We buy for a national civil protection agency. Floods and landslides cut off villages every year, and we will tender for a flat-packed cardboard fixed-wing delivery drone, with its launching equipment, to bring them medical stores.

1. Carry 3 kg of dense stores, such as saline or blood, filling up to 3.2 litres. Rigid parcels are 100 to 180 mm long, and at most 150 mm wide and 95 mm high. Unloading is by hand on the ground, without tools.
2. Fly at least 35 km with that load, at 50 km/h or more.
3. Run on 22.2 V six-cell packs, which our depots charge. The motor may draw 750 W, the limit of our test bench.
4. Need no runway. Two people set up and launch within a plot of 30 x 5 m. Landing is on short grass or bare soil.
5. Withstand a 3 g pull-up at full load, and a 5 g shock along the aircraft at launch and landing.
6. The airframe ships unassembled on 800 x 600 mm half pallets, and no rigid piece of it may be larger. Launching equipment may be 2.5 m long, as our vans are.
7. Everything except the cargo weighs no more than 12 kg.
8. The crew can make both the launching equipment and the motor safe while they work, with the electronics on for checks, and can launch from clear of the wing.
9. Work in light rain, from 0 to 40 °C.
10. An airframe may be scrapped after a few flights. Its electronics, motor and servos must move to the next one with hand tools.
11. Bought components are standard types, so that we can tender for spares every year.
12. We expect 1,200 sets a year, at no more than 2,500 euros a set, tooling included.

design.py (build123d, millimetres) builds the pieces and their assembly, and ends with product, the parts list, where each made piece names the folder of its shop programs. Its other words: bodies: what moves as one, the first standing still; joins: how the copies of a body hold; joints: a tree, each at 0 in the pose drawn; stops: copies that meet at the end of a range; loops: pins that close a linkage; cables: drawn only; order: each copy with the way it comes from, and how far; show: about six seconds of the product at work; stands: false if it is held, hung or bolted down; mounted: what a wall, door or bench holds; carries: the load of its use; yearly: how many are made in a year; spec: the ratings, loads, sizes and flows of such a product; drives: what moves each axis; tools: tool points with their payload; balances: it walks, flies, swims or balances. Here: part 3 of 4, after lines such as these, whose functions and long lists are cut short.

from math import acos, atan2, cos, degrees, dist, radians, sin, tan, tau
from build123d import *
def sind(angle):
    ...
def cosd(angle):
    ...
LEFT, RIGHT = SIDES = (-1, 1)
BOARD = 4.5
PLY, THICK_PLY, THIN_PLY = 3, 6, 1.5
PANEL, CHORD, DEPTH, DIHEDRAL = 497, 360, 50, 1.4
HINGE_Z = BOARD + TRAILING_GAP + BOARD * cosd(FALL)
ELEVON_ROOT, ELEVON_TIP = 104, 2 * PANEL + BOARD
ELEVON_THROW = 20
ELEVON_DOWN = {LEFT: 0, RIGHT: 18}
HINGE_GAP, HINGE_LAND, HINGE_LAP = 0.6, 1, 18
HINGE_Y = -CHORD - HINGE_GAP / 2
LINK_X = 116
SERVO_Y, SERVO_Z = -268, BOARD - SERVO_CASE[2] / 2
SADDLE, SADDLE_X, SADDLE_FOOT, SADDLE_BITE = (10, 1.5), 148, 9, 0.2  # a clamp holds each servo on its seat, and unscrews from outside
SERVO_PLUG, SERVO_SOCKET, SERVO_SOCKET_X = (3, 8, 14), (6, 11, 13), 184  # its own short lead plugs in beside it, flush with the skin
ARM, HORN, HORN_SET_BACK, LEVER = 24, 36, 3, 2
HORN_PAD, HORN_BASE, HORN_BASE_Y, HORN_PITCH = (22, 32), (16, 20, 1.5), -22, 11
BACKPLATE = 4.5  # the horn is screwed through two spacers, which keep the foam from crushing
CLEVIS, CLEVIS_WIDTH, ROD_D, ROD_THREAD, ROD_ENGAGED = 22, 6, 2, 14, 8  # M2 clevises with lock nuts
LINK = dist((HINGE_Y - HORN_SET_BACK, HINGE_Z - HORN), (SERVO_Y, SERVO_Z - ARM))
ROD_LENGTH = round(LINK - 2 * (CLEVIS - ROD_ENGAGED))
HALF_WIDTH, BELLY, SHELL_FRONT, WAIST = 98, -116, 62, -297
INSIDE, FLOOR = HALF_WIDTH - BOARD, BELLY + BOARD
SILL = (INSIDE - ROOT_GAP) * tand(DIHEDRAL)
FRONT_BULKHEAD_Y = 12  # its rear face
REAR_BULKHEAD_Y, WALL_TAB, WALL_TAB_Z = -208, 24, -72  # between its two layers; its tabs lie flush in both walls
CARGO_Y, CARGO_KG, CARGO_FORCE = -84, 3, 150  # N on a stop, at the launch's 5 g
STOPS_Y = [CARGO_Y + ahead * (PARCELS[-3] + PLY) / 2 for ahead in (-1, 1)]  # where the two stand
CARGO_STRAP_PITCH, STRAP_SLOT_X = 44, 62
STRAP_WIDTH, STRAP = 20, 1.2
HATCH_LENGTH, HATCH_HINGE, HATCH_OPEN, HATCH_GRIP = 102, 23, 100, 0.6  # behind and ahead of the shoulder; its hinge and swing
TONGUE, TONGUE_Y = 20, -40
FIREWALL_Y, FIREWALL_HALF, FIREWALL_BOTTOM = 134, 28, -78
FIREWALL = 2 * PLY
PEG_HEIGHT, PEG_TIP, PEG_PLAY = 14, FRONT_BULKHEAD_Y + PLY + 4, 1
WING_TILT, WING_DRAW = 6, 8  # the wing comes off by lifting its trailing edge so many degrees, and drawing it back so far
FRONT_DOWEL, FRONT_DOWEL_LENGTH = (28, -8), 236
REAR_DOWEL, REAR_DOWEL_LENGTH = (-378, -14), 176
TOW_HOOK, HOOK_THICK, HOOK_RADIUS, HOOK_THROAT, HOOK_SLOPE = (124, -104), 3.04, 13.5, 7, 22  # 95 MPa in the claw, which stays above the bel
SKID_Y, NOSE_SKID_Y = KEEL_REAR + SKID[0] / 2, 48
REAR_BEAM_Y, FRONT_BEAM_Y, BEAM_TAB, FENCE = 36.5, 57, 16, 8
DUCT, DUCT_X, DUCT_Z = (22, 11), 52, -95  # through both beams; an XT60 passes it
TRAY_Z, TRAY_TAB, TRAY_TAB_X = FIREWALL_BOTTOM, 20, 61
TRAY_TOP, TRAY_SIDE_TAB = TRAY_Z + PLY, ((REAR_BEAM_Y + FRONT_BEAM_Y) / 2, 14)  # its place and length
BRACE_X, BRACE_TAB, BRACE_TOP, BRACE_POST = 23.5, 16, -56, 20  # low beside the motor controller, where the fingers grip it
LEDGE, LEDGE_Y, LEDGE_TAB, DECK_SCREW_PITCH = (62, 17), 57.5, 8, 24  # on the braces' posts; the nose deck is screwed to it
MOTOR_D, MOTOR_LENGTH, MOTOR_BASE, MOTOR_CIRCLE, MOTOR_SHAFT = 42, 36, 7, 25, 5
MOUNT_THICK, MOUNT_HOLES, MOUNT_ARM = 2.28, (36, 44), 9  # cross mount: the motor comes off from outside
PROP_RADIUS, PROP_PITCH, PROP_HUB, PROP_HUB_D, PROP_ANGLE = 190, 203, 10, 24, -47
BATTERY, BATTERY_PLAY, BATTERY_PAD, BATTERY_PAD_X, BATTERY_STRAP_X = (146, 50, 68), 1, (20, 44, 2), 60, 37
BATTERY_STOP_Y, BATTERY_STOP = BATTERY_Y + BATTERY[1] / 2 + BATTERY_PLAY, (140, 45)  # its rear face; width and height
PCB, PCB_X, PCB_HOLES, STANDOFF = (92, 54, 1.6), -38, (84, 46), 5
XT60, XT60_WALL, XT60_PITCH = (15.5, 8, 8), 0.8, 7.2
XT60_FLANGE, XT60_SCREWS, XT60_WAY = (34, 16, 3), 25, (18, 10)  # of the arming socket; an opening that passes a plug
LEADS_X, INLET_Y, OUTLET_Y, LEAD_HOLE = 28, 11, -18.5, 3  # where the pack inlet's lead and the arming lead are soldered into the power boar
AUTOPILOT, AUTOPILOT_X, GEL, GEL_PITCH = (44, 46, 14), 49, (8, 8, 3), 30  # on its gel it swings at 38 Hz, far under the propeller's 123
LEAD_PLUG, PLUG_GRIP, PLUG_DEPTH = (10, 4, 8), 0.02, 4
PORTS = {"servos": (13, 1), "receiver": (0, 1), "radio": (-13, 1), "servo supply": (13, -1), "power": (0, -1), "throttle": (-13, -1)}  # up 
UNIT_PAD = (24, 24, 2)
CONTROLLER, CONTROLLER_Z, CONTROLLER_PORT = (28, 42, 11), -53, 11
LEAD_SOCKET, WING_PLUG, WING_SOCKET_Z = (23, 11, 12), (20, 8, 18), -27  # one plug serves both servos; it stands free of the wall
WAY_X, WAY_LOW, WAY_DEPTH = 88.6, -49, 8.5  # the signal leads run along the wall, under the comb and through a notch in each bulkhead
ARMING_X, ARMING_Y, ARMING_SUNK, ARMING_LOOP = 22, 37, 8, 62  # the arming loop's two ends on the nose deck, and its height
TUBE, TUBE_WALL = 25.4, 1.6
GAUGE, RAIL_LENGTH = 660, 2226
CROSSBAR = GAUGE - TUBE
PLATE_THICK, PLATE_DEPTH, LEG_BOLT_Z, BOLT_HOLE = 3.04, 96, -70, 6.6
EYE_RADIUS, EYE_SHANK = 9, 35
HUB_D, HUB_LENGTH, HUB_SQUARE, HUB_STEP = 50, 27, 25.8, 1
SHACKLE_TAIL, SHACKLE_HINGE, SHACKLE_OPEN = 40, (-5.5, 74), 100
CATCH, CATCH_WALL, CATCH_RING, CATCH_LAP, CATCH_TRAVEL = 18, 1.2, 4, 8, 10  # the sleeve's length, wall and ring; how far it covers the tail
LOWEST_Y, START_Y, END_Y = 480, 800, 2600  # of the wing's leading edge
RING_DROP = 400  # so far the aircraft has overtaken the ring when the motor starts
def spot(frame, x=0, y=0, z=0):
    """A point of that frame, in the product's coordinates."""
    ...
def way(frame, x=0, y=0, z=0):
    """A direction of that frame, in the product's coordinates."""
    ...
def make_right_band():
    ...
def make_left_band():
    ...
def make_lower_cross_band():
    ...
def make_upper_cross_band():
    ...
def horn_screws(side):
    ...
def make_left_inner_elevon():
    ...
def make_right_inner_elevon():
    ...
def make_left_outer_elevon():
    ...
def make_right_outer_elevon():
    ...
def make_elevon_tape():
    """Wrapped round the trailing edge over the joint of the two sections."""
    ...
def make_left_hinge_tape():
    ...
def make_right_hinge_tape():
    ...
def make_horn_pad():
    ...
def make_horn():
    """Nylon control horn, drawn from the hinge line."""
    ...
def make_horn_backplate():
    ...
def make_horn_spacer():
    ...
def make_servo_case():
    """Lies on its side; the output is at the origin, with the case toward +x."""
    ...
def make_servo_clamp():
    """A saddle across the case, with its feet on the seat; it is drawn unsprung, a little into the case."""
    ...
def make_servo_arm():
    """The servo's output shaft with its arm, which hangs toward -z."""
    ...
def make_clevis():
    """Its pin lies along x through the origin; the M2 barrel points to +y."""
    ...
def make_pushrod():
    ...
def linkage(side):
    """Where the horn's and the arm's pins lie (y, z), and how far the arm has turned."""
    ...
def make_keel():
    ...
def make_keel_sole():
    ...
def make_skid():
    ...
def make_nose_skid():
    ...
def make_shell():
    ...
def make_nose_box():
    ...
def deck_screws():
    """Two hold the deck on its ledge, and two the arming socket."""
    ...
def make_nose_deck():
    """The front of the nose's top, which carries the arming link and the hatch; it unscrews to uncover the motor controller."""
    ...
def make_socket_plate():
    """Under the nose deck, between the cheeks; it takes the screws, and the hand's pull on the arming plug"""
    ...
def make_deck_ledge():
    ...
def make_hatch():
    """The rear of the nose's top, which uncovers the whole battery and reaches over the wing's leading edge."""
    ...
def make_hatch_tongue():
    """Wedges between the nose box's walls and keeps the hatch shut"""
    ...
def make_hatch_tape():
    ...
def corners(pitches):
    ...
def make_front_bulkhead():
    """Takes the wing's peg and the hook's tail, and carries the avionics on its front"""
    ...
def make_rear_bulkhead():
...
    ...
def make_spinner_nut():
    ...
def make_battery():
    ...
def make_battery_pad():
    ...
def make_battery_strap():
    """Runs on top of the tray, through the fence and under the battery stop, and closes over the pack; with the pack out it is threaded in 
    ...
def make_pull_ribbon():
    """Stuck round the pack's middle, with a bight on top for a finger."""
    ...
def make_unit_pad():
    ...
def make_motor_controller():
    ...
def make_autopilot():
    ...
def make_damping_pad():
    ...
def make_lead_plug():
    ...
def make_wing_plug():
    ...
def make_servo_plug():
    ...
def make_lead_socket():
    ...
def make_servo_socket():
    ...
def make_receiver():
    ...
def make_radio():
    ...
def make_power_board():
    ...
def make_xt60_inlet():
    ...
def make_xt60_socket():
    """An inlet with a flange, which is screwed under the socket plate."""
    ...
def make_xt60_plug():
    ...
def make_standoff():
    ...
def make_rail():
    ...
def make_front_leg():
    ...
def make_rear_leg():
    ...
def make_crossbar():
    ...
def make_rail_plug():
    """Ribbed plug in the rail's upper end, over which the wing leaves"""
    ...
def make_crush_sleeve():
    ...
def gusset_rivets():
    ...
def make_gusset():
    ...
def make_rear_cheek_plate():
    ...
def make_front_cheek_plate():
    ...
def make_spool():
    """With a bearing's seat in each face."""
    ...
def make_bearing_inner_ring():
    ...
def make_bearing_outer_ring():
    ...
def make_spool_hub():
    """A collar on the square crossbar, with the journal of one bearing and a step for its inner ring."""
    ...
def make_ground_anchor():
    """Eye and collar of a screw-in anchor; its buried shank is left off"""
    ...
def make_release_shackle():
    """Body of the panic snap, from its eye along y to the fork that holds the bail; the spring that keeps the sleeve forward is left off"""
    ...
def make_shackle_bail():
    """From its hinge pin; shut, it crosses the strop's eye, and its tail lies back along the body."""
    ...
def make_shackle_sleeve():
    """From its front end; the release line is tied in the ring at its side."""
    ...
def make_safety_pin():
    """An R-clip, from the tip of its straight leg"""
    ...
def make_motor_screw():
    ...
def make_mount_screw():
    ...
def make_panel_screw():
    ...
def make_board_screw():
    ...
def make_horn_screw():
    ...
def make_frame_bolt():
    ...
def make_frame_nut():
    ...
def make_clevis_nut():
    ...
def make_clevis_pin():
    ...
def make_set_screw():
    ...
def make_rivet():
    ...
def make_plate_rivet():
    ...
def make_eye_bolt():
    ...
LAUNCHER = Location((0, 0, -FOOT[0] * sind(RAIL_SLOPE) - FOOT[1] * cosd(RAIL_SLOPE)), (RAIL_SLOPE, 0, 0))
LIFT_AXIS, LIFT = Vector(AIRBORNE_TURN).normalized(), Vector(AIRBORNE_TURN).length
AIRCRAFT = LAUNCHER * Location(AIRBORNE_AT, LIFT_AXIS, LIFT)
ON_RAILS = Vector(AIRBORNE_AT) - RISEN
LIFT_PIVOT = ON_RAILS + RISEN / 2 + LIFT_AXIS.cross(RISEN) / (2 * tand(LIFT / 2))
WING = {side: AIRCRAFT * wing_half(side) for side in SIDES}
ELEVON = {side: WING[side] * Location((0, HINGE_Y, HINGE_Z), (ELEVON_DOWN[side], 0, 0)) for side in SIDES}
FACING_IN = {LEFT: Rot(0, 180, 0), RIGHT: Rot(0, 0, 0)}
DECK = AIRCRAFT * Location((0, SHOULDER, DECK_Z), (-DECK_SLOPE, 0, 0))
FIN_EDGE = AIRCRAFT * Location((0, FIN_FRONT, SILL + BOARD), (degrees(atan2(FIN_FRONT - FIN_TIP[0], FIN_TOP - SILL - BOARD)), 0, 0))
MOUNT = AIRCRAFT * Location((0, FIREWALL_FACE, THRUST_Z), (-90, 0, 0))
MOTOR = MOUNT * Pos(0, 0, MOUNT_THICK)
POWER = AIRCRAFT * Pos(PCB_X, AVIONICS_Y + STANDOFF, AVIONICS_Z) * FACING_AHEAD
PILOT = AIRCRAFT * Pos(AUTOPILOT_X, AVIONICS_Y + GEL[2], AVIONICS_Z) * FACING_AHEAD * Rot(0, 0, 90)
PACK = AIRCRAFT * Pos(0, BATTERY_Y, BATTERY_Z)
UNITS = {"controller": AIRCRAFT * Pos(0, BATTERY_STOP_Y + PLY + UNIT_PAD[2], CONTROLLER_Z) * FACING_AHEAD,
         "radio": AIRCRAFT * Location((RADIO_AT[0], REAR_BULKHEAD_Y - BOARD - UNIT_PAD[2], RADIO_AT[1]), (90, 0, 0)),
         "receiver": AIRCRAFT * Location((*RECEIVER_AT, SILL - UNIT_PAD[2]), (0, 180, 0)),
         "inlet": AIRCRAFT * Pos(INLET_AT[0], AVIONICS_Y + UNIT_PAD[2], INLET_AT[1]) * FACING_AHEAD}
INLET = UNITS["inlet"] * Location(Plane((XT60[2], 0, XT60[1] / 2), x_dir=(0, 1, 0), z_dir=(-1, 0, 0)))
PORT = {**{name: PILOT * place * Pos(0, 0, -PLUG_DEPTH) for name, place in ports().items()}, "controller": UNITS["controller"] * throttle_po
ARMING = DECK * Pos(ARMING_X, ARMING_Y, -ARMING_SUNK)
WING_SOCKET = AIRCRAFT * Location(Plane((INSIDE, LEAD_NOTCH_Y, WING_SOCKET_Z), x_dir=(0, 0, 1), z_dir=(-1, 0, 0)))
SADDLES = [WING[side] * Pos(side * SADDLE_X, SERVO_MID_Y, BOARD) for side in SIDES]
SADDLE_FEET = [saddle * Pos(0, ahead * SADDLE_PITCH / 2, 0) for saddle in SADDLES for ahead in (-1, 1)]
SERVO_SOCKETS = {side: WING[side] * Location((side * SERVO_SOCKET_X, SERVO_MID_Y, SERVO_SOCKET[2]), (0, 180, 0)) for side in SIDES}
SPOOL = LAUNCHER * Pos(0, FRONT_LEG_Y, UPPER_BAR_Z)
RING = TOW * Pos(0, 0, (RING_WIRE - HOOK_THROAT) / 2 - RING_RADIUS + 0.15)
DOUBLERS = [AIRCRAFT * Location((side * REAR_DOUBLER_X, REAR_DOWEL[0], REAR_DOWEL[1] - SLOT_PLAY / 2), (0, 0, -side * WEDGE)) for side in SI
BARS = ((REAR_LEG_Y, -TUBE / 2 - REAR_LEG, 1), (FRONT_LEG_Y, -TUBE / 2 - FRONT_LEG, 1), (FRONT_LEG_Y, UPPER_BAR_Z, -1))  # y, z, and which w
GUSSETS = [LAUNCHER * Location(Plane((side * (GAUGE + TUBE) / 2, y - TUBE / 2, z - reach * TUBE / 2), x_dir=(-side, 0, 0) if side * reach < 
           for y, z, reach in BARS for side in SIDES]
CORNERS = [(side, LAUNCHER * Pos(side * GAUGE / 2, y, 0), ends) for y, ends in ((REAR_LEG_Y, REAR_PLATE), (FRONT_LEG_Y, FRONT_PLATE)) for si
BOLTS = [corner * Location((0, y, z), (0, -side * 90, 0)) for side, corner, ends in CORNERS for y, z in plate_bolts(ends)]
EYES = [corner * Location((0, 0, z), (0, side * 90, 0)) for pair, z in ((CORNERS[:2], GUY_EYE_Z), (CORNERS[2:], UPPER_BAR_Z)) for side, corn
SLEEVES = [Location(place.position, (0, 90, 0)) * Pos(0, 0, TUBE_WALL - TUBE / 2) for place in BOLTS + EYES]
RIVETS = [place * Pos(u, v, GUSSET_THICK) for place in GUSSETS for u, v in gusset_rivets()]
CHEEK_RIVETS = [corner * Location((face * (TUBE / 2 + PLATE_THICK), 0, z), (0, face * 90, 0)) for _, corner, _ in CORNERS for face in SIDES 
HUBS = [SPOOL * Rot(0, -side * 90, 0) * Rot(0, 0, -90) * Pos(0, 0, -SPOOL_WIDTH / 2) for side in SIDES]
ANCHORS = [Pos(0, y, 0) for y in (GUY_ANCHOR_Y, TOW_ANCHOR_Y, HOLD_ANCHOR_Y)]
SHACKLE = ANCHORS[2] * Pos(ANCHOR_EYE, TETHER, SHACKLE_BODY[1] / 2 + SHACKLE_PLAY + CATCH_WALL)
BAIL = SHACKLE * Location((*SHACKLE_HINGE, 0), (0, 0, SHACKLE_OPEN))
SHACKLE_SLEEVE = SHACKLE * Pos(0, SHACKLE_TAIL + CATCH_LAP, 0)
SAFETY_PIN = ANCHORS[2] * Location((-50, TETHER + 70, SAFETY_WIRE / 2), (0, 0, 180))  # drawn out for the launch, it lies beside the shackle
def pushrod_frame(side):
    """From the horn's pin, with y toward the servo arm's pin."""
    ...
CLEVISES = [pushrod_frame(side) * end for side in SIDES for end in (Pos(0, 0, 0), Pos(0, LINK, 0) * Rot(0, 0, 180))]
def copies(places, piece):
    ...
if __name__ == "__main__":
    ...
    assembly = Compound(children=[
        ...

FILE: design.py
        ELEVON[LEFT] * make_left_inner_elevon(),  # Left inner elevon-1
        ELEVON[LEFT] * make_left_outer_elevon(),  # Left outer elevon-1
        ELEVON[RIGHT] * make_right_inner_elevon(),  # Right inner elevon-1
        ELEVON[RIGHT] * make_right_outer_elevon(),  # Right outer elevon-1
        *copies([ELEVON[side] * Pos(side * PANEL, 0, 0) for side in SIDES], make_elevon_tape()),  # Elevon tape
        WING[LEFT] * Pos(-(ELEVON_ROOT + ELEVON_TIP) / 2, HINGE_Y, HINGE_Z) * make_left_hinge_tape(),  # Left hinge tape-1
        WING[RIGHT] * Pos((ELEVON_ROOT + ELEVON_TIP) / 2, HINGE_Y, HINGE_Z) * make_right_hinge_tape(),  # Right hinge tape-1
        *copies([ELEVON[side] * Pos(side * LINK_X, HORN_BASE_Y, -BOARD - THIN_PLY) for side in SIDES], make_horn_pad()),  # Horn pad
        *copies([ELEVON[side] * Pos(side * LINK_X, 0, 0) for side in SIDES], make_horn()),  # Horn
        *copies([ELEVON[side] * Pos(side * LINK_X, HORN_BASE_Y, 0) for side in SIDES], make_horn_backplate()),  # Horn backplate
        *copies([ELEVON[side] * Pos(x, y, -BOARD) for side in SIDES for x, y in horn_screws(side)], make_horn_spacer()),  # Horn spacer
        *copies([ELEVON[side] * Location((x, y, -BOARD - THIN_PLY - HORN_BASE[2]), (180, 0, 0)) for side in SIDES for x, y in horn_screws(side)], make_horn_screw()),  # Horn screw
        *copies([WING[side] * Pos(side * LINK_X, SERVO_Y, SERVO_Z) * FACING_IN[side] for side in SIDES], make_servo_case()),  # Servo case
        *copies([WING[side] * Location((side * LINK_X, SERVO_Y, SERVO_Z), (linkage(side)[2], 0, 90 - side * 90)) for side in SIDES], make_servo_arm()),  # Servo arm
        *copies(SADDLES, make_servo_clamp()),  # Servo clamp
        *copies(SERVO_SOCKETS.values(), make_servo_socket()),  # Servo socket
        *copies([place * Pos(0, 0, SERVO_SOCKET[2] - PLUG_DEPTH) for place in SERVO_SOCKETS.values()], make_servo_plug()),  # Servo plug
        *copies([pushrod_frame(side) * Pos(0, LINK / 2, 0) for side in SIDES], make_pushrod()),  # Pushrod
        *copies(CLEVISES, make_clevis()),  # Clevis
        *copies([place * Location((0, CLEVIS, 0), (-90, 0, 0)) for place in CLEVISES], make_clevis_nut()),  # Clevis nut
        *copies([place * Location((-CLEVIS_WIDTH / 2, 0, 0), (0, 90, 0)) for place in CLEVISES], make_clevis_pin()),  # Clevis pin
        AIRCRAFT * make_left_band(),  # Left band-1
        AIRCRAFT * make_right_band(),  # Right band-1
        AIRCRAFT * make_lower_cross_band(),  # Lower cross band-1
        AIRCRAFT * make_upper_cross_band(),  # Upper cross band-1
        AIRCRAFT * make_shell(),  # Shell-1

        AIRCRAFT * Pos(0, 0, BELLY + THIN_PLY) * make_keel(),  # Keel-1
        AIRCRAFT * Pos(0, 0, BELLY) * make_keel_sole(),  # Keel sole-1
        AIRCRAFT * Pos(0, SKID_Y, BELLY) * make_skid(),  # Skid-1
        AIRCRAFT * Pos(0, NOSE_SKID_Y, BELLY) * make_nose_skid(),  # Nose skid-1
        AIRCRAFT * make_nose_box(),  # Nose box-1
        DECK * make_nose_deck(),  # Nose deck-1
        DECK * Pos(0, 0, -PLY) * make_socket_plate(),  # Socket plate-1
        DECK * Pos(0, LEDGE_Y, -2 * PLY) * make_deck_ledge(),  # Deck ledge-1
        DECK * make_hatch(),  # Hatch-1
        DECK * Pos(0, TONGUE_Y, 0) * make_hatch_tongue(),  # Hatch tongue-1
        DECK * Pos(0, HATCH_HINGE - HINGE_GAP / 2, BOARD) * make_hatch_tape(),  # Hatch tape-1
        AIRCRAFT * Pos(0, FRONT_BULKHEAD_Y, 0) * make_front_bulkhead(),  # Front bulkhead-1
        *copies([AIRCRAFT * Pos(0, REAR_BULKHEAD_Y - layer * BOARD, 0) for layer in (0, 1)], make_rear_bulkhead()),  # Rear bulkhead
        AIRCRAFT * Pos(0, CARGO_Y, FLOOR) * make_floor_doubler(),  # Floor doubler-1
        *copies([AIRCRAFT * Pos(0, CARGO_Y + ahead * CARGO_STRAP_PITCH / 2, FLOOR + (BOARD + STRAP) / 2) for ahead in (-1, 1)], make_cargo_strap()),  # Cargo strap
        *copies([AIRCRAFT * Pos(side * (INSIDE - THICK_PLY / 2), 0, 0) for side in SIDES], make_comb()),  # Comb
        *copies([AIRCRAFT * Pos(0, y, 0) for y in STOPS_Y], make_cargo_stop()),  # Cargo stop
        *copies([AIRCRAFT * Pos(side * BOARD / 2, 0, 0) for side in SIDES], make_fin()),  # Fin
        *copies([AIRCRAFT * Pos(0, 0, SILL + BOARD / 2) * FACING_IN[side] for side in SIDES], make_tail_deck()),  # Tail deck
        AIRCRAFT * make_belly_tape(),  # Belly tape-1
        FIN_EDGE * Pos(0, 0, 8) * make_fin_tape(),  # Fin tape-1
        AIRCRAFT * Pos(0, *FRONT_DOWEL) * make_front_dowel(),  # Front dowel-1
        AIRCRAFT * Pos(0, *REAR_DOWEL) * make_rear_dowel(),  # Rear dowel-1
        *copies(DOUBLERS, make_dowel_doubler()),  # Dowel doubler
        AIRCRAFT * make_hook(),  # Hook-1
        RING * make_tow_ring(),  # Tow ring-1
        *copies([AIRCRAFT * Pos(side * (INSIDE - PLY / 2), 0, 0) for side in SIDES], make_side_plate()),  # Side plate
        AIRCRAFT * Pos(0, REAR_BEAM_Y, 0) * make_rear_beam(),  # Rear beam-1
        AIRCRAFT * Pos(0, FRONT_BEAM_Y, 0) * make_front_beam(),  # Front beam-1
        AIRCRAFT * Pos(0, 0, TRAY_Z) * make_tray(),  # Tray-1
        AIRCRAFT * Pos(0, BATTERY_STOP_Y, TRAY_TOP) * make_battery_stop(),  # Battery stop-1
        *copies([AIRCRAFT * Pos(side * BRACE_X, 0, 0) for side in SIDES], make_brace()),  # Brace
        *copies([AIRCRAFT * Pos(0, FIREWALL_Y + layer * PLY, 0) for layer in (0, 1)], make_firewall()),  # Firewall
        MOTOR * make_motor_stator(),  # Motor stator-1
        MOTOR * make_motor_bell(),  # Motor bell-1
        MOUNT * make_cross_mount(),  # Cross mount-1
        *copies([MOUNT * Location((x, y, 0), (180, 0, 0)) for x, y in motor_screws()], make_motor_screw()),  # Motor screw
        *copies([MOUNT * Location((x, y, -FIREWALL), (180, 0, 0)) for x, y in corners(MOUNT_HOLES)], make_mount_blind_nut()),  # Mount blind nut
        *copies([MOTOR * Pos(x, y, 0) for x, y in corners(MOUNT_HOLES)], make_mount_screw()),  # Mount screw
        MOTOR * Location((0, 0, MOTOR_LENGTH), (0, 0, 90 + PROP_ANGLE)) * make_propeller(),  # Propeller-1
        MOTOR * Pos(0, 0, MOTOR_LENGTH + PROP_HUB) * make_spinner_nut(),  # Spinner nut-1
        *copies([place * Pos(0, 0, -UNIT_PAD[2]) for place in UNITS.values()], make_unit_pad()),  # Unit pad
        UNITS["controller"] * make_motor_controller(),  # Motor controller-1
        UNITS["radio"] * make_radio(),  # Radio-1
        UNITS["receiver"] * make_receiver(),  # Satellite receiver-1
        PACK * make_battery(),  # Battery-1
        PACK * make_pull_ribbon(),  # Pull ribbon-1
        *copies([PACK * Pos(side * BATTERY_PAD_X, 0, -BATTERY_PAD[2]) for side in SIDES], make_battery_pad()),  # Battery pad
        *copies([PACK * Pos(side * BATTERY_STRAP_X, 0, 0) for side in SIDES], make_battery_strap()),  # Battery strap
        *copies([foot * Location((0, 0, -SADDLE[1]), (180, 0, 0)) for foot in SADDLE_FEET] + [DECK * Pos(x, y, 0) for x, y in deck_screws()], make_panel_screw()),  # Panel screw
        *copies([foot * Pos(0, 0, PLY) for foot in SADDLE_FEET] + [DECK * Location((x, y, -2 * PLY), (180, 0, 0)) for x, y in deck_screws()[:2]]
                + [POWER * Location((x, y, -STANDOFF - PLY), (180, 0, 0)) for x, y in corners(PCB_HOLES)], make_panel_blind_nut()),  # Panel blind nut
        POWER * make_power_board(),  # Power board-1
        *copies([POWER * Pos(x, y, -STANDOFF) for x, y in corners(PCB_HOLES)], make_standoff()),  # Standoff
        *copies([POWER * Pos(x, y, PCB[2]) for x, y in corners(PCB_HOLES)], make_board_screw()),  # Board screw
        INLET * make_xt60_inlet(),  # XT60 inlet-1
        ARMING * make_xt60_socket(),  # XT60 socket-1
        *copies([place * Pos(0, 0, 2 * XT60[2]) for place in (INLET, ARMING)], make_xt60_plug()),  # XT60 plug
        *copies([PILOT * Pos(x, y, -GEL[2]) for x, y in corners((GEL_PITCH, GEL_PITCH))], make_damping_pad()),  # Damping pad
        PILOT * make_autopilot(),  # Autopilot-1
        *copies(PORT.values(), make_lead_plug()),  # Lead plug
        WING_SOCKET * make_lead_socket(),  # Lead socket-1
        WING_SOCKET * Pos(0, 0, LEAD_SOCKET[2] - PLUG_DEPTH) * make_wing_plug(),  # Wing plug-1
        *copies([LAUNCHER * Pos(side * GAUGE / 2, 0, 0) for side in SIDES], make_rail()),  # Rail
        *copies([LAUNCHER * Location((side * GAUGE / 2, RAIL_LENGTH, -TUBE / 2), (-90, 0, 0)) for side in SIDES], make_rail_plug()),  # Rail plug
        *copies([corner for _, corner, _ in CORNERS[:2]], make_rear_leg()),  # Rear leg
        *copies([corner for _, corner, _ in CORNERS[2:]], make_front_leg()),  # Front leg
        *copies([LAUNCHER * Pos(0, y, z) for y, z, _ in BARS], make_crossbar()),  # Crossbar
        *copies(GUSSETS, make_gusset()),  # Gusset
        *copies(RIVETS, make_rivet()),  # Rivet
        *copies(CHEEK_RIVETS, make_plate_rivet()),  # Plate rivet
        *copies([corner * Pos(face * (TUBE + PLATE_THICK) / 2, 0, 0) for _, corner, _ in CORNERS[:2] for face in SIDES], make_rear_cheek_plate()),  # Rear cheek plate
        *copies([corner * Pos(face * (TUBE + PLATE_THICK) / 2, 0, 0) for _, corner, _ in CORNERS[2:] for face in SIDES], make_front_cheek_plate()),  # Front cheek plate
        *copies([place * Pos(0, 0, TUBE / 2 + PLATE_THICK) for place in BOLTS], make_frame_bolt()),  # Frame bolt
        *copies([place * Rot(180, 0, 0) * Pos(0, 0, TUBE / 2 + plate) for places, plate in ((BOLTS, PLATE_THICK), (EYES, 0)) for place in places], make_frame_nut()),  # Frame nut
        *copies([place * Pos(0, 0, TUBE / 2) for place in EYES], make_eye_bolt()),  # Eye bolt
        *copies(SLEEVES, make_crush_sleeve()),  # Crush sleeve
        SPOOL * Rot(0, 90, 0) * make_spool(),  # Spool-1
        *copies(HUBS, make_bearing_inner_ring()),  # Bearing inner ring
        *copies(HUBS, make_bearing_outer_ring()),  # Bearing outer ring
        *copies(HUBS, make_spool_hub()),  # Spool hub
        *copies([place * Location((TUBE / 2 + 12, 0, -HUB_LENGTH / 2), (0, 90, 0)) for place in HUBS], make_set_screw()),  # Set screw
        *copies(ANCHORS, make_ground_anchor()),  # Ground anchor
        SHACKLE * make_release_shackle(),  # Release shackle-1
        BAIL * make_shackle_bail(),  # Shackle bail-1
        SHACKLE_SLEEVE * make_shackle_sleeve(),  # Shackle sleeve-1
        SAFETY_PIN * make_safety_pin(),  # Safety pin-1
    ])


# ---------------------------------------------------------------- the product

KRAFT, PALE_TAPE, ALUMINIUM = "#d8b586 plastic", "#e9d6b4 plastic", "aluminium"
HAND = {LEFT: "left", RIGHT: "right"}
NUMBER = {LEFT: 1, RIGHT: 2}


def each(name, count, first=1):
    return [f"{name}-{number}" for number in range(first, first + count)]


def made(material, finish, *names):
    return {name: {"folder": name.lower().replace(" ", "_"), "material": material, "finish": finish} for name in names}


def bought(what, material, finish, grams, **more):
    return {"bought": what, "material": material, "finish": finish, "grams": grams, **more}


def thread(male, d, pitch, start, end):
    return {"male": male, "d": d, "pitch": pitch, "from": list(start), "to": list(end)}


def tape(what, grams):
    return bought(what, "PET", PALE_TAPE, grams, flexible=True)


def put(names, frame=None, direction=None, travel=60):
    step = {"put": [names] if isinstance(names, str) else names}
    return {**step, "from": way(frame, *direction), "travel": travel} if frame else step


def along(name, *moves):
    """moves: heading and length in the aircraft, from its place outward."""
    return {**put(name), "path": [list(Vector(way(AIRCRAFT, *heading)) * length) for heading, length in moves]}


def wound(names):
    return {**put(names), "in_place": "wound"}


def group(name, *steps):
    return {"group": name, "steps": list(steps)}


UP, DOWN, AHEAD, BEHIND = (0, 0, 1), (0, 0, -1), (0, 1, 0), (0, -1, 0)
OUT_OF_HOOK = (0, -cosd(HOOK_SLOPE), -sind(HOOK_SLOPE))
MOTOR_NAME = "brushless outrunner motor 4238, 340 Kv, 25.2 V 750 W, on two shielded ball bearings"
BEARING_NAME, SHACKLE_NAME = "shielded ball bearing 6808, 40 x 52 x 7", "panic snap 85 long with a sprung sleeve and a hole for a safety pin, 2 kN"
SERVO_NAME = "standard servo 40 x 20 x 38, metal gears 250:1, potentiometer, ball bearing, 5 V, 1.0 N m and 1.7 A at stall"
PIECES = {
    **made("foam", KRAFT, "Left inner panel", "Right inner panel", "Outer panel", "Tip cap", "Spar web", "Nose rib", "Root rib", "Rear rib", "Trailing spacer",
           "Left inner elevon", "Left outer elevon", "Right inner elevon", "Right outer elevon", "Shell", "Nose box", "Nose deck", "Hatch",
           "Hatch tongue", "Rear bulkhead", "Floor doubler", "Fin", "Tail deck"),
    **made("spruce", "spruce", "Spar cap"),
    **made("beech", "beech", "Front dowel", "Rear dowel"),
    **made("plywood", "maple", "Centre joiner", "Outer joiner", "Servo seat", "Horn pad", "Wing peg", "Tray", "Brace", "Firewall",
           "Keel", "Keel sole", "Dowel doubler", "Socket plate", "Front bulkhead", "Deck ledge", "Side plate", "Rear beam", "Front beam", "Battery stop",
           "Comb", "Cargo stop"),
    **made("plywood", "dark grey paint", "Skid", "Nose skid"),
    **made("PET", PALE_TAPE, "Nose pad", "Band pad"),
    **made("stainless steel 304", "stainless steel", "Pushrod"),
    **made("FR4", "green plastic", "Power board"),
    **made("aluminium 6063-T6", ALUMINIUM, "Rail", "Rear leg", "Front leg", "Crossbar", "Crush sleeve"),
    **made("aluminium 5052-H32", ALUMINIUM, "Gusset", "Rear cheek plate", "Front cheek plate", "Cross mount", "Hook"),
    **made("acetal (POM)", "black plastic", "Spool", "Spool hub"),
    "Seam tape": tape("filament tape 48 wide, 720 long", 6),
    "Centre tape": tape("filament tape 48 wide, 740 long", 6),
    "Elevon tape": tape("filament tape 48 wide, 95 long", 1),
    "Fin tape": tape("filament tape 48 wide, 220 long", 2),
    "Belly tape": tape("filament tape 48 wide, 260 long", 3),
    "Left hinge tape": tape("hinge tape 36 wide, left length", 5),
    "Right hinge tape": tape("hinge tape 36 wide, right length", 5),
    "Hatch tape": tape("hinge tape 18 wide", 1),
    **{f"{name} band": bought(f"rubber band 150 x 10 x 1.6, {name.lower()}", "rubber", "#d9c49a plastic", 5) for name in ("Left", "Right", "Lower cross", "Upper cross")},
    "Cargo strap": bought("hook-and-loop strap 20 x 600", "fabric", "black plastic", 6),
    "Battery strap": bought("hook-and-loop strap 20 x 300", "fabric", "black plastic", 3),
    "Battery pad": bought("self-adhesive non-slip pad 20 x 44 x 2", "foam", "black plastic", 0.5),
    "Pull ribbon": bought("self-adhesive ribbon 20 x 250", "fabric", "red plastic", 1),
    "Unit pad": bought("self-adhesive hook-and-loop pad 24 x 24", "fabric", "black plastic", 0.8),
    "Damping pad": bought("self-adhesive silicone gel pad 8 x 8 x 3, 30 Shore 00", "silicone", "blue plastic", 0.2),
    "Horn": bought("nylon control horn 30 high", "PA6", "white plastic", 1.5),
    "Horn backplate": bought("nylon backplate for a control horn, 2 x M2", "PA6", "white plastic", 0.3,
                             threads=[thread(False, 2, 0.4, (x, 0, 0), (x, 0, BACKPLATE)) for x in (-HORN_PITCH / 2, HORN_PITCH / 2)]),
    "Horn spacer": bought("nylon spacer 2.2 x 4.5 x 4.5", "PA6", "white plastic", 0.06),
    "Horn screw": {"bought": "ISO4762 M2x12"},
    "Clevis": bought("nylon clevis M2", "PA6", "black plastic", 0.6, threads=[thread(False, 2, 0.4, (0, CLEVIS, 0), (0, CLEVIS - ROD_ENGAGED - 3, 0))]),
    "Clevis nut": {"bought": "ISO4032 M2"},
    "Clevis pin": bought("pin 2 x 6 with a knurled end", "stainless steel 304", "stainless steel", 0.15),
    "Servo case": bought(SERVO_NAME, "ABS", "black plastic", 50),
    "Servo arm": bought(SERVO_NAME, "PA6", "white plastic", 4),
    "Servo clamp": bought("nylon saddle clamp for a standard servo, 2 x M3", "PA6", "black plastic", 1.7, flexible=True),
    "Servo plug": bought("keyed locking servo plug, three-pole, 3 A", "PA6", "black plastic", 0.5),
    "Servo socket": bought("keyed locking servo socket, three-pole, 3 A", "PA6", "black plastic", 1),
    "Motor stator": bought(MOTOR_NAME, "aluminium 6061-T6", "#7a2430 paint", 100, threads=[thread(False, 3, 0.5, (x, y, 0), (x, y, MOTOR_BASE)) for x, y in motor_screws()]),
    "Motor bell": bought(MOTOR_NAME, "aluminium 6061-T6", ALUMINIUM, 70, threads=[thread(True, 6, 1, (0, 0, MOTOR_LENGTH + PROP_HUB + 11), (0, 0, MOTOR_LENGTH + 5))]),
    "Motor screw": {"bought": "ISO7380 M3x8"},
    "Mount screw": {"bought": "ISO4762 M3x10"},
    "Mount blind nut": bought("pronged blind nut M3", "mild steel S235", "zinc steel", 0.7, threads=[thread(False, 3, 0.5, (0, 0, -4.5), (0, 0, 0.8))]),
    "Propeller": bought("two-blade electric propeller 15 x 8", "PA6-GF30", "#23272e plastic", 42),
    "Spinner nut": bought("aluminium spinner nut M6", "aluminium 6061-T6", ALUMINIUM, 16, threads=[thread(False, 6, 1, (0, 0, 0), (0, 0, 14))]),
    "Motor controller": bought("sensorless motor controller for six cells, 30 V 40 A, with propeller brake", "aluminium 6061-T6", "blue plastic", 42),
    "Battery": bought("lithium polymer pack 6S 22.2 V 8 Ah, with protection board, thermistor and 40 A fuse", "PVC", "#2c6e49 plastic", 1100),
    "Autopilot": bought("autopilot 5 V 1.5 W, with gyros, accelerometers, barometer and log memory", "ABS", "black plastic", 30),
    "Satellite receiver": bought("satellite receiver with compass, 5 V 0.2 W", "ABS", "black plastic", 14),
    "Radio": bought("telemetry radio 915 MHz, 5 V 0.5 W", "ABS", "black plastic", 16),
    "Lead plug": bought("keyed locking signal plug", "PA6", "white plastic", 0.3),  # one size is drawn for three to six poles
    "Wing plug": bought("keyed locking plug, six-pole, 3 A", "PA6", "white plastic", 2),
    "Lead socket": bought("keyed locking socket, six-pole, 3 A", "PA6", "black plastic", 2),
    "XT60 socket": bought("XT60 panel socket with two M3 nuts in its flange, male contacts, 60 A", "PA6", "yellow plastic", 5.5,
                          threads=[thread(False, 3, 0.5, (x, 0, ARMING_SUNK - PLY), (x, 0, ARMING_SUNK - PLY - XT60_FLANGE[2])) for x in (-XT60_SCREWS / 2, XT60_SCREWS / 2)]),
    "XT60 plug": bought("XT60 plug, female contacts, 60 A", "PA6", "yellow plastic", 3.5),
    "XT60 inlet": bought("XT60 socket, male contacts, 60 A", "PA6", "yellow plastic", 3.3),
    "Standoff": bought("nylon spacer 3.2 x 6 x 5", "PA6", "black plastic", 0.1),
    "Board screw": bought("nylon button head screw M3 x 10", "PA6", "black plastic", 0.1, threads=[thread(True, 3, 0.5, (0, 0, -10), (0, 0, 0))]),
    "Panel screw": {"bought": "ISO7380 M3x8"},
    "Panel blind nut": bought("short pronged blind nut M3", "mild steel S235", "zinc steel", 0.6, threads=[thread(False, 3, 0.5, (0, 0, -2.8), (0, 0, 0.8))]),
    "Tow ring": bought("welded ring 5 x 20", "stainless steel 304", "stainless steel", 12),
    "Release shackle": bought(SHACKLE_NAME, "stainless steel 304", "stainless steel", 32),
    "Shackle bail": bought(SHACKLE_NAME, "stainless steel 304", "stainless steel", 4),
    "Shackle sleeve": bought(SHACKLE_NAME, "stainless steel 304", "stainless steel", 9),
    "Safety pin": bought("R-clip 2 x 37", "stainless spring steel 301", "stainless steel", 2),
    "Bearing inner ring": bought(BEARING_NAME, "bearing steel 100Cr6", "stainless steel", 14),
    "Bearing outer ring": bought(BEARING_NAME, "bearing steel 100Cr6", "stainless steel", 19),
    "Rail plug": bought("ribbed plug for 25.4 square tube", "PA6", "black plastic", 3),
    "Rivet": bought("aluminium blind rivet 4.8 x 8", "aluminium 5052-H32", ALUMINIUM, 0.6),
    "Plate rivet": bought("aluminium blind rivet 4.8 x 10", "aluminium 5052-H32", ALUMINIUM, 0.7),
    "Frame bolt": {"bought": "ISO4017 M6x50"},
    "Frame nut": {"bought": "ISO7040 M6"},
    "Eye bolt": bought("eye bolt M6 x 35", "stainless steel 304", "stainless steel", 18, threads=[thread(True, 6, 1, (0, 0, -EYE_SHANK), (0, 0, 0))]),
    "Ground anchor": bought("screw-in ground anchor with eye", "mild steel S235", "zinc steel", 85),  # the mass of what stands above ground
    "Set screw": {"bought": "ISO4026 M5x12"},
}
PIECES["Pushrod"]["threads"] = [thread(True, 2, 0.4, (0, end * ROD_LENGTH / 2, 0), (0, end * (ROD_LENGTH / 2 - ROD_THREAD), 0)) for end in (-1, 1)]
PIECES["Spool hub"]["threads"] = [thread(False, 5, 0.8, (HUB_D / 2, 0, -HUB_LENGTH / 2), (HUB_SQUARE / 2, 0, -HUB_LENGTH / 2))]

bodies = {"launcher": [], "spool": ["Spool-1", *each("Bearing outer ring", 2)], "shackle": ["Shackle bail-1"], "sleeve": ["Shackle sleeve-1"], "aircraft": [],
          "tow ring": ["Tow ring-1"], "propeller": ["Motor bell-1", "Propeller-1", "Spinner nut-1"], "hatch": ["Hatch-1", "Hatch tongue-1"]}
joins, joints, loops, drives, wing_steps, control_steps = [], [], [], [], [], []


def join(how, first, *others):
    joins.extend([first, other, how] for other in others)


for side in SIDES:
    hand, n, wing = HAND[side], NUMBER[side], WING[side]
    outward = (side, 0, 0)
    skins = [f"{hand.title()} inner panel-1", f"Outer panel-{n}"]
    webs, root_ribs = each("Spar web", 4, 4 * n - 3), [f"Root rib-{n}", f"Rear rib-{8 + n}", f"Root rib-{2 + n}"]
    seat_nuts = each("Panel blind nut", 2, 2 * n - 1)
    wing_steps.append(group(f"{hand} seat", put(f"Servo seat-{n}"), put([*seat_nuts, f"Servo socket-{n}"], wing, UP, 20)))
    for k, skin in enumerate(skins):
        bay = 2 * (n - 1) + k
        caps, web_pair = each("Spar cap", 2, 2 * bay + 1), webs[2 * k:2 * k + 2]
        ribs = each("Nose rib", 2, 2 * bay + 1) + each("Rear rib", 2, 2 * bay + 1)
        spacer = f"Trailing spacer-{bay + 1}"
        join("glue", skin, *caps, *ribs, spacer)
        for web in web_pair:
            join("glue", web, *caps)
        join("glue", web_pair[1], web_pair[0], f"Outer joiner-{n}", *ribs[:2])
        join("glue", web_pair[0], *ribs[2:])
        join("glue", f"Seam tape-{n}", skin)
        join("glue", f"{hand.title()} hinge tape-1", skin)
        for cap in caps:
            join("glue", cap, f"Outer joiner-{n}", *["Centre joiner-1"][k:])
        bodies["aircraft"] += [skin, *caps, *web_pair, *ribs, spacer]
        join("glue", spacer, *ribs[2:])
        root = [put(root_ribs[1], wing, BEHIND), put(f"@{hand} seat", wing, UP)] if k == 0 else []
        wing_steps.append(group(f"{hand} {('inner', 'outer')[k]} frame", put(caps[0]), put(web_pair[0], wing, UP), put(web_pair[1], wing, UP), put(caps[1], wing, UP),
                                put(ribs[:2], wing, AHEAD), put(ribs[2:], wing, BEHIND), *root, put(spacer, wing, BEHIND)))
    join("glue", "Centre joiner-1", root_ribs[0], root_ribs[2])
    join("glue", "Wing peg-1", root_ribs[2], skins[0])
    join("glue", root_ribs[1], webs[0], f"Trailing spacer-{2 * n - 1}", f"Servo seat-{n}")
    join("glue", f"Rear rib-{4 * n - 3}", f"Servo seat-{n}")
    join("glue", skins[0], skins[1], "Centre tape-1", f"Servo seat-{n}", f"Nose pad-{n}", f"Band pad-{n}", *root_ribs)
    join("glue", skins[1], f"Tip cap-{n}")
    join("glue", f"Servo seat-{n}", f"Servo socket-{n}", *seat_nuts)
    join("clamp", f"Servo clamp-{n}", f"Servo case-{n}")
    join("press", f"Servo plug-{n}", f"Servo socket-{n}")
    bodies["aircraft"] += [f"{hand.title()} hinge tape-1", *root_ribs, *[f"{name}-{n}" for name in (
        "Outer joiner", "Tip cap", "Seam tape", "Servo seat", "Servo case", "Servo clamp", "Servo plug", "Servo socket", "Nose pad", "Band pad")]]

    sections = [f"{hand.title()} inner elevon-1", f"{hand.title()} outer elevon-1"]
    clevises, nuts, pins, screws, spacers = [each(name, 2, 2 * n - 1) for name in ("Clevis", "Clevis nut", "Clevis pin", "Horn screw", "Horn spacer")]
    bodies[f"{hand} elevon"] = sections + [f"{name}-{n}" for name in ("Elevon tape", "Horn pad", "Horn", "Horn backplate")] + screws + spacers
    bodies[f"{hand} servo arm"] = [f"Servo arm-{n}"]
    bodies[f"{hand} pushrod"] = [f"Pushrod-{n}", *clevises, *nuts, *pins]
    join("glue", sections[0], sections[1], f"Horn pad-{n}")
    join("glue", f"Elevon tape-{n}", *sections)
    join("glue", f"{hand.title()} hinge tape-1", *sections)
    joins += [[pin, clevis, "press"] for pin, clevis in zip(pins, clevises)]
    horn, arm, _ = linkage(side)
    span = way(wing, -1, 0, 0)  # positive lifts the trailing edge
    joints += [{"name": f"{hand} elevon", "type": "hinge", "on": "aircraft", "moves": f"{hand} elevon", "at": spot(wing, side * PANEL, HINGE_Y, HINGE_Z), "axis": span,
                "range": [ELEVON_DOWN[side] - ELEVON_THROW, ELEVON_DOWN[side] + ELEVON_THROW], "flexes": f"{hand.title()} hinge tape-1"},
               {"name": f"{hand} servo", "type": "hinge", "on": "aircraft", "moves": f"{hand} servo arm", "at": spot(wing, side * LINK_X, SERVO_Y, SERVO_Z), "axis": span},
               {"name": f"{hand} pushrod", "type": "hinge", "on": f"{hand} servo arm", "moves": f"{hand} pushrod", "at": spot(wing, side * LINK_X, *arm), "axis": span}]
    loops.append({"between": [f"{hand} pushrod", f"{hand} elevon"], "at": spot(wing, side * LINK_X, *horn), "axis": span})
    # The servo gives 0.5 N m running and 1.0 N m at stall, and turns 60 degrees in 0.16 s; the horn gears it down.
    drives.append({"joint": f"{hand} elevon", "by": [f"Servo case-{n}", f"Servo arm-{n}"], "rated": 0.5 * HORN / ARM, "peak": 1.0 * HORN / ARM, "speed": 375 * ARM / HORN})
    flap, rod = ELEVON[side], pushrod_frame(side)
    control_steps += [
        group(f"{hand} elevon", put(sections[0]), put(sections[1], flap, outward), wound(f"Elevon tape-{n}"), put(f"Horn pad-{n}", flap, DOWN),
              put(spacers, flap, UP, 20), put(f"Horn-{n}", flap, DOWN), put(f"Horn backplate-{n}", flap, UP), put(screws, flap, DOWN, 20)),
        group(f"{hand} pushrod", put(f"Pushrod-{n}"), *[put(ends[k], rod, heading, 20) for ends in (nuts, clevises) for k, heading in enumerate((BEHIND, AHEAD))])]

# The frames are glued and clamped to their joiners in the open, and the finished harness is laid in them: its two sockets pass the root ribs' slots.
# Then each flat skin is laid under its frame and folded round it, with the harness's plug hanging out between them. The servos go on from outside.
wing_steps += control_steps + [group(
    "wing", put("Centre joiner-1"),
    *[step for side in SIDES for step in (
        put(f"@{HAND[side]} inner frame", WING[side], BEHIND, CHORD), put(f"Root rib-{NUMBER[side]}", WING[side], AHEAD),
        put(f"@{HAND[side]} outer frame", WING[side], (side, 0, 0)), put(f"Outer joiner-{NUMBER[side]}", WING[side], AHEAD))],
    put("Wing peg-1", AIRCRAFT, AHEAD), put(each("Root rib", 2, 3), AIRCRAFT, AHEAD, 120),
    *[wound(skin) for skin in ("Left inner panel-1", "Right inner panel-1", *each("Outer panel", 2))], wound("Centre tape-1"),
    *[step for side in SIDES for step in (
        put([f"Servo case-{NUMBER[side]}", f"Servo arm-{NUMBER[side]}"], WING[side], DOWN), put([f"Servo clamp-{NUMBER[side]}", f"Servo plug-{NUMBER[side]}"], WING[side], DOWN),
        put(each("Panel screw", 2, 2 * NUMBER[side] - 1), WING[side], DOWN, 30), put(f"Tip cap-{NUMBER[side]}", WING[side], (side, 0, 0)),
        wound(f"Seam tape-{NUMBER[side]}"), put([f"Nose pad-{NUMBER[side]}", f"Band pad-{NUMBER[side]}"], WING[side], UP),
        put(f"@{HAND[side]} elevon", WING[side], BEHIND), put(f"{HAND[side].title()} hinge tape-1", WING[side], UP),
        put(f"@{HAND[side]} pushrod", WING[side], DOWN), put(each("Clevis pin", 2, 2 * NUMBER[side] - 1), WING[side], (-side, 0, 0), 15))])]

BANDS = ["Lower cross band-1", "Upper cross band-1", "Left band-1", "Right band-1"]
bodies["aircraft"] += [f"{name}-1" for name in (
    "Centre joiner", "Wing peg", "Centre tape", "Shell", "Keel", "Keel sole", "Skid", "Nose skid", "Nose box", "Nose deck", "Socket plate", "Deck ledge", "Hatch tape", "Front bulkhead",
    "Floor doubler", "Belly tape", "Front dowel", "Rear dowel", "Rear beam", "Front beam", "Tray", "Battery stop", "Hook", "Fin tape", "Cross mount", "Motor stator",
    "Motor controller", "Battery", "Pull ribbon", "Power board", "XT60 inlet", "XT60 socket", "Autopilot", "Satellite receiver", "Radio", "Lead socket", "Wing plug")] + BANDS

for count, names in {2: ("Firewall", "Rear bulkhead", "Cargo strap", "Comb", "Cargo stop", "Fin", "Tail deck", "Dowel doubler", "Side plate", "Brace",
                         "Battery pad", "Battery strap", "XT60 plug"),
                     4: ("Motor screw", "Mount screw", "Mount blind nut", "Standoff", "Board screw", "Damping pad", "Unit pad"),
                     8: ("Panel screw",), 10: ("Panel blind nut",), len(PORT): ("Lead plug",)}.items():
    bodies["aircraft"] += [copy for name in names for copy in each(name, count)]

# Board is joined with hot glue where its wax is scuffed off, wood and metal with epoxy; tapes and pads are self-adhesive.
BEAMS = ["Rear beam-1", "Front beam-1"]
join("glue", "Shell-1", "Keel-1", "Nose box-1", "Front bulkhead-1", "Floor doubler-1", "Belly tape-1", "Front dowel-1", "Lead socket-1",
     *[copy for name in ("Rear bulkhead", "Fin", "Tail deck", "Dowel doubler", "Side plate", "Comb") for copy in each(name, 2)])
join("glue", "Keel-1", "Keel sole-1", "Floor doubler-1", "Front bulkhead-1", "Hook-1", *BEAMS)
join("glue", "Keel sole-1", "Shell-1", "Nose box-1", "Belly tape-1", "Skid-1", "Nose skid-1")
join("glue", "Wing peg-1", "Centre joiner-1")
join("glue", "Rear bulkhead-2", "Rear bulkhead-1")
join("glue", "Fin-1", "Fin-2", "Rear dowel-1", "Tail deck-1")
join("glue", "Fin-2", "Rear dowel-1", "Tail deck-2")
join("glue", "Fin tape-1", *each("Fin", 2))
join("glue", "Nose box-1", "Tray-1", "Front dowel-1")
join("glue", "Hatch tape-1", "Nose deck-1", "Hatch-1")
join("glue", "Hatch-1", "Hatch tongue-1")
for span in BEAMS:
    join("glue", span, "Hook-1", *each("Side plate", 2), "Tray-1")
for plate in each("Side plate", 2):
    join("glue", plate, "Front bulkhead-1", "Tray-1")
join("glue", "Hook-1", "Tray-1", "Front bulkhead-1", *each("Firewall", 2))
join("glue", "Tray-1", "Battery stop-1", "Firewall-1", *each("Brace", 2), *each("Battery pad", 2))
join("glue", "Battery stop-1", *each("Brace", 2))
join("glue", "Firewall-1", "Firewall-2", *each("Brace", 2), *each("Mount blind nut", 4))
join("glue", "Deck ledge-1", *each("Brace", 2), *each("Panel blind nut", 2, 5))
join("glue", "Front bulkhead-1", *each("Panel blind nut", 4, 7), *each("Damping pad", 4))
join("glue", "Autopilot-1", *each("Damping pad", 4))
join("glue", "Unit pad-1", "Battery stop-1", "Motor controller-1")
join("glue", "Unit pad-2", "Rear bulkhead-2", "Radio-1")
join("glue", "Unit pad-3", "Tail deck-2", "Satellite receiver-1")
join("glue", "Unit pad-4", "Front bulkhead-1", "XT60 inlet-1")
join("glue", "Battery-1", "Pull ribbon-1")
join("glue", "Nose deck-1", "Socket plate-1")
# Medium-strength thread locker keeps the motor's eight screws tight; they still come out with a key.
join("glue", "Motor stator-1", *each("Motor screw", 4))
joins += [[fastener, nut, "glue"] for fastener, nut in zip(each("Mount screw", 4), each("Mount blind nut", 4))]
join("press", "Autopilot-1", *each("Lead plug", len(PORTS)))
joins += [[plug, mate, "press"] for plug, mate in ((f"Lead plug-{len(PORT)}", "Motor controller-1"), ("XT60 plug-1", "XT60 inlet-1"), ("XT60 plug-2", "XT60 socket-1"), ("Wing plug-1", "Lead socket-1"))]
for webbing in each("Battery strap", 2):
    join("tie", webbing, "Battery-1", "Rear beam-1", "Battery stop-1")
join("tie", "Floor doubler-1", *each("Cargo strap", 2))
for rubber, over in zip(BANDS, ("Right", "Left", "Left", "Right")):
    join("tie", rubber, "Front dowel-1", "Rear dowel-1", f"{over} inner panel-1")

LEGS = each("Rear leg", 2) + each("Front leg", 2) * 2
for k, gusset in enumerate(each("Gusset", 6)):
    for rivet, (u, v) in zip(each("Rivet", 4, 4 * k + 1), gusset_rivets()):
        on_leg = abs(spot(GUSSETS[k], u, v)[0]) > CROSSBAR / 2
        join("stake", rivet, gusset, LEGS[k] if on_leg else f"Crossbar-{k // 2 + 1}")
CHEEK_PLATES = each("Rear cheek plate", 4) + each("Front cheek plate", 4)
PLATE_RIVETS = [each("Plate rivet", 2, 2 * k + 1) for k in range(len(CHEEK_PLATES))]
for k, plate in enumerate(CHEEK_PLATES):
    for rivet in PLATE_RIVETS[k]:
        join("stake", rivet, plate, LEGS[k // 2])
join("press", "Spool-1", *each("Bearing outer ring", 2))
# A dab of glue keeps each sleeve in its hole while the bolt is out.
SLEEVED = [tube for corner in range(4) for tube in (f"Rail-{corner % 2 + 1}",) * 2 + (LEGS[corner],)] + LEGS[:4]
joins += [[sleeve, tube, "glue"] for sleeve, tube in zip(each("Crush sleeve", len(SLEEVED)), SLEEVED)]
joins += [[plug, rail, "press"] for plug, rail in zip(each("Rail plug", 2), each("Rail", 2))]  # the ribs are drawn as they lie bent in the tube


def sleeves(tube):
    return [f"Crush sleeve-{number}" for number, owner in enumerate(SLEEVED, 1) if owner == tube]


joints += [
    {"name": "launch", "type": "turn-slide", "on": "launcher", "moves": "aircraft", "at": spot(LAUNCHER, *LIFT_PIVOT), "axis": way(LAUNCHER, *AHEAD),
     "about": way(LAUNCHER, *LIFT_AXIS), "range": {"slide": [LOWEST_Y - ON_RAILS.Y, END_Y - ON_RAILS.Y], "turn": [-LIFT, 0]},
     "after": {"right elevon": ELEVON_DOWN[RIGHT]}, "lifts_off": True, "comes_out": True, "holds_by": "load"},
    {"name": "propeller", "type": "hinge", "on": "aircraft", "moves": "propeller", "at": spot(MOTOR, 0, 0, MOTOR_LENGTH / 2), "axis": way(MOTOR, *UP)},
    # The tongue is drawn at its free width; the foam gives as it wedges between the walls.
    {"name": "hatch", "type": "hinge", "on": "aircraft", "moves": "hatch", "at": spot(DECK, 0, HATCH_HINGE - HINGE_GAP / 2, BOARD), "axis": way(DECK, -1, 0, 0),
     "range": [0, HATCH_OPEN], "flexes": "Hatch tape-1", "holds_by": ["Hatch tongue-1", "Nose box-1"]},
    {"name": "spool", "type": "hinge", "on": "launcher", "moves": "spool", "at": spot(SPOOL), "axis": [1, 0, 0]},
    # Only the line's pull keeps the ring in the open hook; it slips off to the rear when the aircraft overtakes the line.
    {"name": "tow ring", "type": "slide", "on": "aircraft", "moves": "tow ring", "at": spot(RING), "axis": way(AIRCRAFT, *OUT_OF_HOOK),
     "range": [0, RING_DROP], "comes_out": True, "holds_by": "load"},
    {"name": "shackle", "type": "hinge", "on": "launcher", "moves": "shackle", "at": spot(BAIL), "axis": way(BAIL, *UP),
     "range": [-SHACKLE_OPEN, 0], "after": {"sleeve": CATCH_TRAVEL}, "holds_by": ["Shackle bail-1", "Release shackle-1"]},
    {"name": "sleeve", "type": "slide", "on": "launcher", "moves": "sleeve", "at": spot(SHACKLE_SLEEVE), "axis": way(SHACKLE, *BEHIND),
     "range": [0, CATCH_TRAVEL], "holds_by": ["Shackle sleeve-1", "Release shackle-1"]},
]
drives.append({"joint": "propeller", "by": ["Motor stator-1", "Motor bell-1"], "rated": 0.55, "peak": 0.8, "speed": 7400 * 6})

fuselage_steps = [
    group("cargo floor", put("Floor doubler-1"), wound(each("Cargo strap", 2))),
    group("keel", put("Keel-1"), put("Keel sole-1", AIRCRAFT, DOWN), put(["Skid-1", "Nose skid-1"], AIRCRAFT, DOWN, 20)),
    group("front bulkhead", put("Front bulkhead-1"), put(each("Panel blind nut", 4, 7), AIRCRAFT, BEHIND, 20), put(each("Standoff", 4), AIRCRAFT, AHEAD, 20),
          put("Power board-1", AIRCRAFT, AHEAD), put(each("Board screw", 4), AIRCRAFT, AHEAD, 30), put([*each("Damping pad", 4), "Unit pad-4"], AIRCRAFT, AHEAD),
          put(["Autopilot-1", "XT60 inlet-1"], AIRCRAFT, AHEAD), *[put(f"Lead plug-{n}", PORT[name], UP, 10) for n, name in enumerate(PORTS, 1)]),
    group("rear bulkhead", put("Rear bulkhead-1"), put("Rear bulkhead-2", AIRCRAFT, BEHIND), put("Unit pad-2", AIRCRAFT, BEHIND), put("Radio-1", AIRCRAFT, BEHIND)),
    group("fin", put("Fin-1"), put("Fin-2", AIRCRAFT, (1, 0, 0))),
    group("tail deck", put("Tail deck-2"), put("Unit pad-3", AIRCRAFT, DOWN), put("Satellite receiver-1", AIRCRAFT, DOWN)),
    group("firewall", put("Firewall-1"), put("Firewall-2", AIRCRAFT, AHEAD), put(each("Mount blind nut", 4), AIRCRAFT, BEHIND, 20)),
    group("motor", put("Cross mount-1"), put(["Motor stator-1", "Motor bell-1"], AIRCRAFT, AHEAD), put(each("Motor screw", 4), AIRCRAFT, BEHIND, 20)),
    group("deck ledge", put("Deck ledge-1"), put(each("Panel blind nut", 2, 5), DECK, DOWN, 20)),
    # The nose frame is built and wired in the open: the board's arming lead and the throttle lead go through ducts and risers with their plugs on, and the straps are threaded.
    group("nose frame", put("Front beam-1"), put("Hook-1", AIRCRAFT, UP), put("Tray-1", AIRCRAFT, UP), put("Rear beam-1", AIRCRAFT, BEHIND), put("@front bulkhead", AIRCRAFT, BEHIND),
          *[put(f"Side plate-{NUMBER[side]}", AIRCRAFT, (side, 0, 0)) for side in SIDES], put("Battery stop-1", AIRCRAFT, UP), put(each("Brace", 2), AIRCRAFT, UP),
          put("Unit pad-1", AIRCRAFT, AHEAD), put("@firewall", AIRCRAFT, AHEAD), put("@deck ledge", DECK, UP), put(each("Battery pad", 2), AIRCRAFT, UP), wound(each("Battery strap", 2))),
    group("battery", put("Battery-1"), wound("Pull ribbon-1")),
    group("nose deck", put("Nose deck-1"), put("Socket plate-1", DECK, DOWN, 20)),
    group("hatch", put("Hatch-1"), put("Hatch tongue-1", DECK, DOWN)),
    # The shell lies flat under the keel, and its walls are folded up onto the frame and the rear bulkhead's tabs.
    group("aircraft", put("@nose frame"), put("@keel", AIRCRAFT, DOWN), put(["@cargo floor", "@rear bulkhead"], AIRCRAFT, UP, 140), wound("Shell-1"),
          put("Belly tape-1", AIRCRAFT, DOWN), put(each("Comb", 2) + each("Dowel doubler", 2), AIRCRAFT, UP),
          put("Lead socket-1", WING_SOCKET, UP, 20), put("@fin", AIRCRAFT, BEHIND, 200), put("Rear dowel-1", AIRCRAFT, (1, 0, 0), 200),
          put(["Tail deck-1", "@tail deck"], AIRCRAFT, UP, 360), put("Fin tape-1", FIN_EDGE, AHEAD, 30),
          put("Nose box-1", AIRCRAFT, DOWN, 180), put("Front dowel-1", AIRCRAFT, (1, 0, 0), 260),
          # The motor controller goes in and out from above, once the nose is glued, with the arming socket standing on its lead; the deck drops over socket and arming lead.
          along("Motor controller-1", (AHEAD, 3), (UP, 100)), put("XT60 socket-1", DECK, UP), put(f"Lead plug-{len(PORT)}", PORT["controller"], UP, 10),
          put("@nose deck", DECK, UP), put(each("Panel screw", 4, 5), DECK, UP, 30), put("@motor", AIRCRAFT, AHEAD), put(each("Mount screw", 4), AIRCRAFT, AHEAD, 60),
          put(each("Cargo stop", 2), AIRCRAFT, UP, 140), put("Wing plug-1", WING_SOCKET, UP, 20),
          {**along("@wing", (BEHIND, WING_DRAW), (UP, 400)), "turn": {"at": spot(AIRCRAFT, 0, FRONT_BULKHEAD_Y, PEG_HEIGHT), "axis": way(AIRCRAFT, -1, 0, 0), "angle": WING_TILT}},
          *[wound(rubber) for rubber in BANDS],
          # The battery goes straight in from above, with the wing on and the straps laid open; they close over its top.
          put("@battery", AIRCRAFT, UP, 140), put("XT60 plug-1", INLET, UP, 15),
          put("@hatch", DECK, UP), put("Hatch tape-1", DECK, UP), put("Propeller-1", AIRCRAFT, AHEAD, 40), put("Spinner nut-1", AIRCRAFT, AHEAD, 30),
          put("Tow ring-1", AIRCRAFT, OUT_OF_HOOK, 40), put("XT60 plug-2", DECK, UP, 20)),
]


def riveted(gussets):
    return [put(each("Gusset", 2, gussets), LAUNCHER, BEHIND), put(each("Rivet", 8, 4 * gussets - 3), LAUNCHER, BEHIND, 20)]


launcher_steps = [
    group("spool", put("Spool-1"), *[put([f"Bearing inner ring-{n}", f"Bearing outer ring-{n}"], hub, DOWN, 20) for n, hub in enumerate(HUBS, 1)]),
    group("spool bar", put("Crossbar-3"), put("Spool hub-1", LAUNCHER, (-1, 0, 0), CROSSBAR), put("@spool", LAUNCHER, (1, 0, 0), CROSSBAR),
          put("Spool hub-2", LAUNCHER, (1, 0, 0), CROSSBAR), *[put(f"Set screw-{n}", hub, (1, 0, 0), 20) for n, hub in enumerate(HUBS, 1)]),
    *[group(f"leg {k + 1}", put(LEGS[k]), put(sleeves(LEGS[k]), LAUNCHER, (1, 0, 0), 30),
            *[put(names, LAUNCHER, (face, 0, 0), 20) for plate, face in enumerate(SIDES, 2 * k) for names in (CHEEK_PLATES[plate], PLATE_RIVETS[plate])],
            put(f"Eye bolt-{k + 1}", eye, UP), put(f"Frame nut-{13 + k}", eye, DOWN, 20)) for k, eye in enumerate(EYES)],
    group("rear frame", put("Crossbar-1"), put("@leg 1", LAUNCHER, (-1, 0, 0)), put("@leg 2", LAUNCHER, (1, 0, 0)), *riveted(1)),
    group("front frame", put("@leg 3"), put("Crossbar-2", LAUNCHER, (1, 0, 0)), put("@spool bar", LAUNCHER, (1, 0, 0)), put("@leg 4", LAUNCHER, (1, 0, 0)), *riveted(3), *riveted(5)),
    *[group(rail, put(rail), put(sleeves(rail), LAUNCHER, (1, 0, 0), 30), put(plug, LAUNCHER, AHEAD, 20)) for rail, plug in zip(each("Rail", 2), each("Rail plug", 2))],
    put("@front frame"), put(["@Rail-1", "@Rail-2"], LAUNCHER, UP), put("@rear frame", LAUNCHER, BEHIND, 200),
    *[step for first, side in ((1, LEFT), (4, RIGHT)) for step in (
        put(each("Frame bolt", 3, first) + each("Frame bolt", 3, first + 6), LAUNCHER, (-side, 0, 0)),
        put(each("Frame nut", 3, first) + each("Frame nut", 3, first + 6), LAUNCHER, (side, 0, 0), 30))],
    {"put": each("Ground anchor", len(ANCHORS)), "from": list(UP), "travel": 50},
    put(["Release shackle-1", "Shackle bail-1", "Shackle sleeve-1"], SHACKLE, UP), put("Safety pin-1", SHACKLE, UP),
]


def lead(d, colour, *stations):
    """A cable through (body, frame, place, heading) stations."""
    return {"d": d, "finish": f"{colour} rubber", "through": [[body, spot(frame, *place), way(frame, *heading)] for body, frame, place, heading in stations]}


def aboard(frame, *stations):
    return [("aircraft", frame, place, heading) for place, heading in stations]


def contact(frame, pole, z, heading):
    """On an XT60; pole is +1 for plus."""
    return aboard(frame, ((pole * XT60_PITCH / 2, 0, z), heading))


def port(name, offset=0, heading=DOWN):
    return aboard(PORT[name], ((offset, 0, LEAD_PLUG[2]), heading))


def board_lead(y, pole, heading):
    """Where a power lead leaves the board."""
    return aboard(POWER, ((LEADS_X + pole * XT60_PITCH / 2, y, PCB[2]), heading))


def controller_top(x, heading):
    return aboard(UNITS["controller"], ((-x, CONTROLLER[1] / 2, CONTROLLER[2] / 2), heading))


def ducted(x):
    """Through both beams."""
    return aboard(AIRCRAFT, ((x, REAR_BEAM_Y - PLY / 2, DUCT_Z), AHEAD), ((x, FRONT_BEAM_Y, DUCT_Z), AHEAD))


def along_wall(z):
    """Through both bulkheads."""
    return aboard(AIRCRAFT, ((WAY_X, REAR_BULKHEAD_Y - 2 * BOARD, z), AHEAD), ((WAY_X, FRONT_BULKHEAD_Y + PLY, z), AHEAD))


def rope(start, end):
    heading = list((Vector(end[1]) - Vector(start[1])).normalized())
    return [[*start, heading], [*end, heading]]


def on_ground(frame, *stations):
    return [["launcher", spot(frame, *place), way(frame, *heading)] for place, heading in stations]
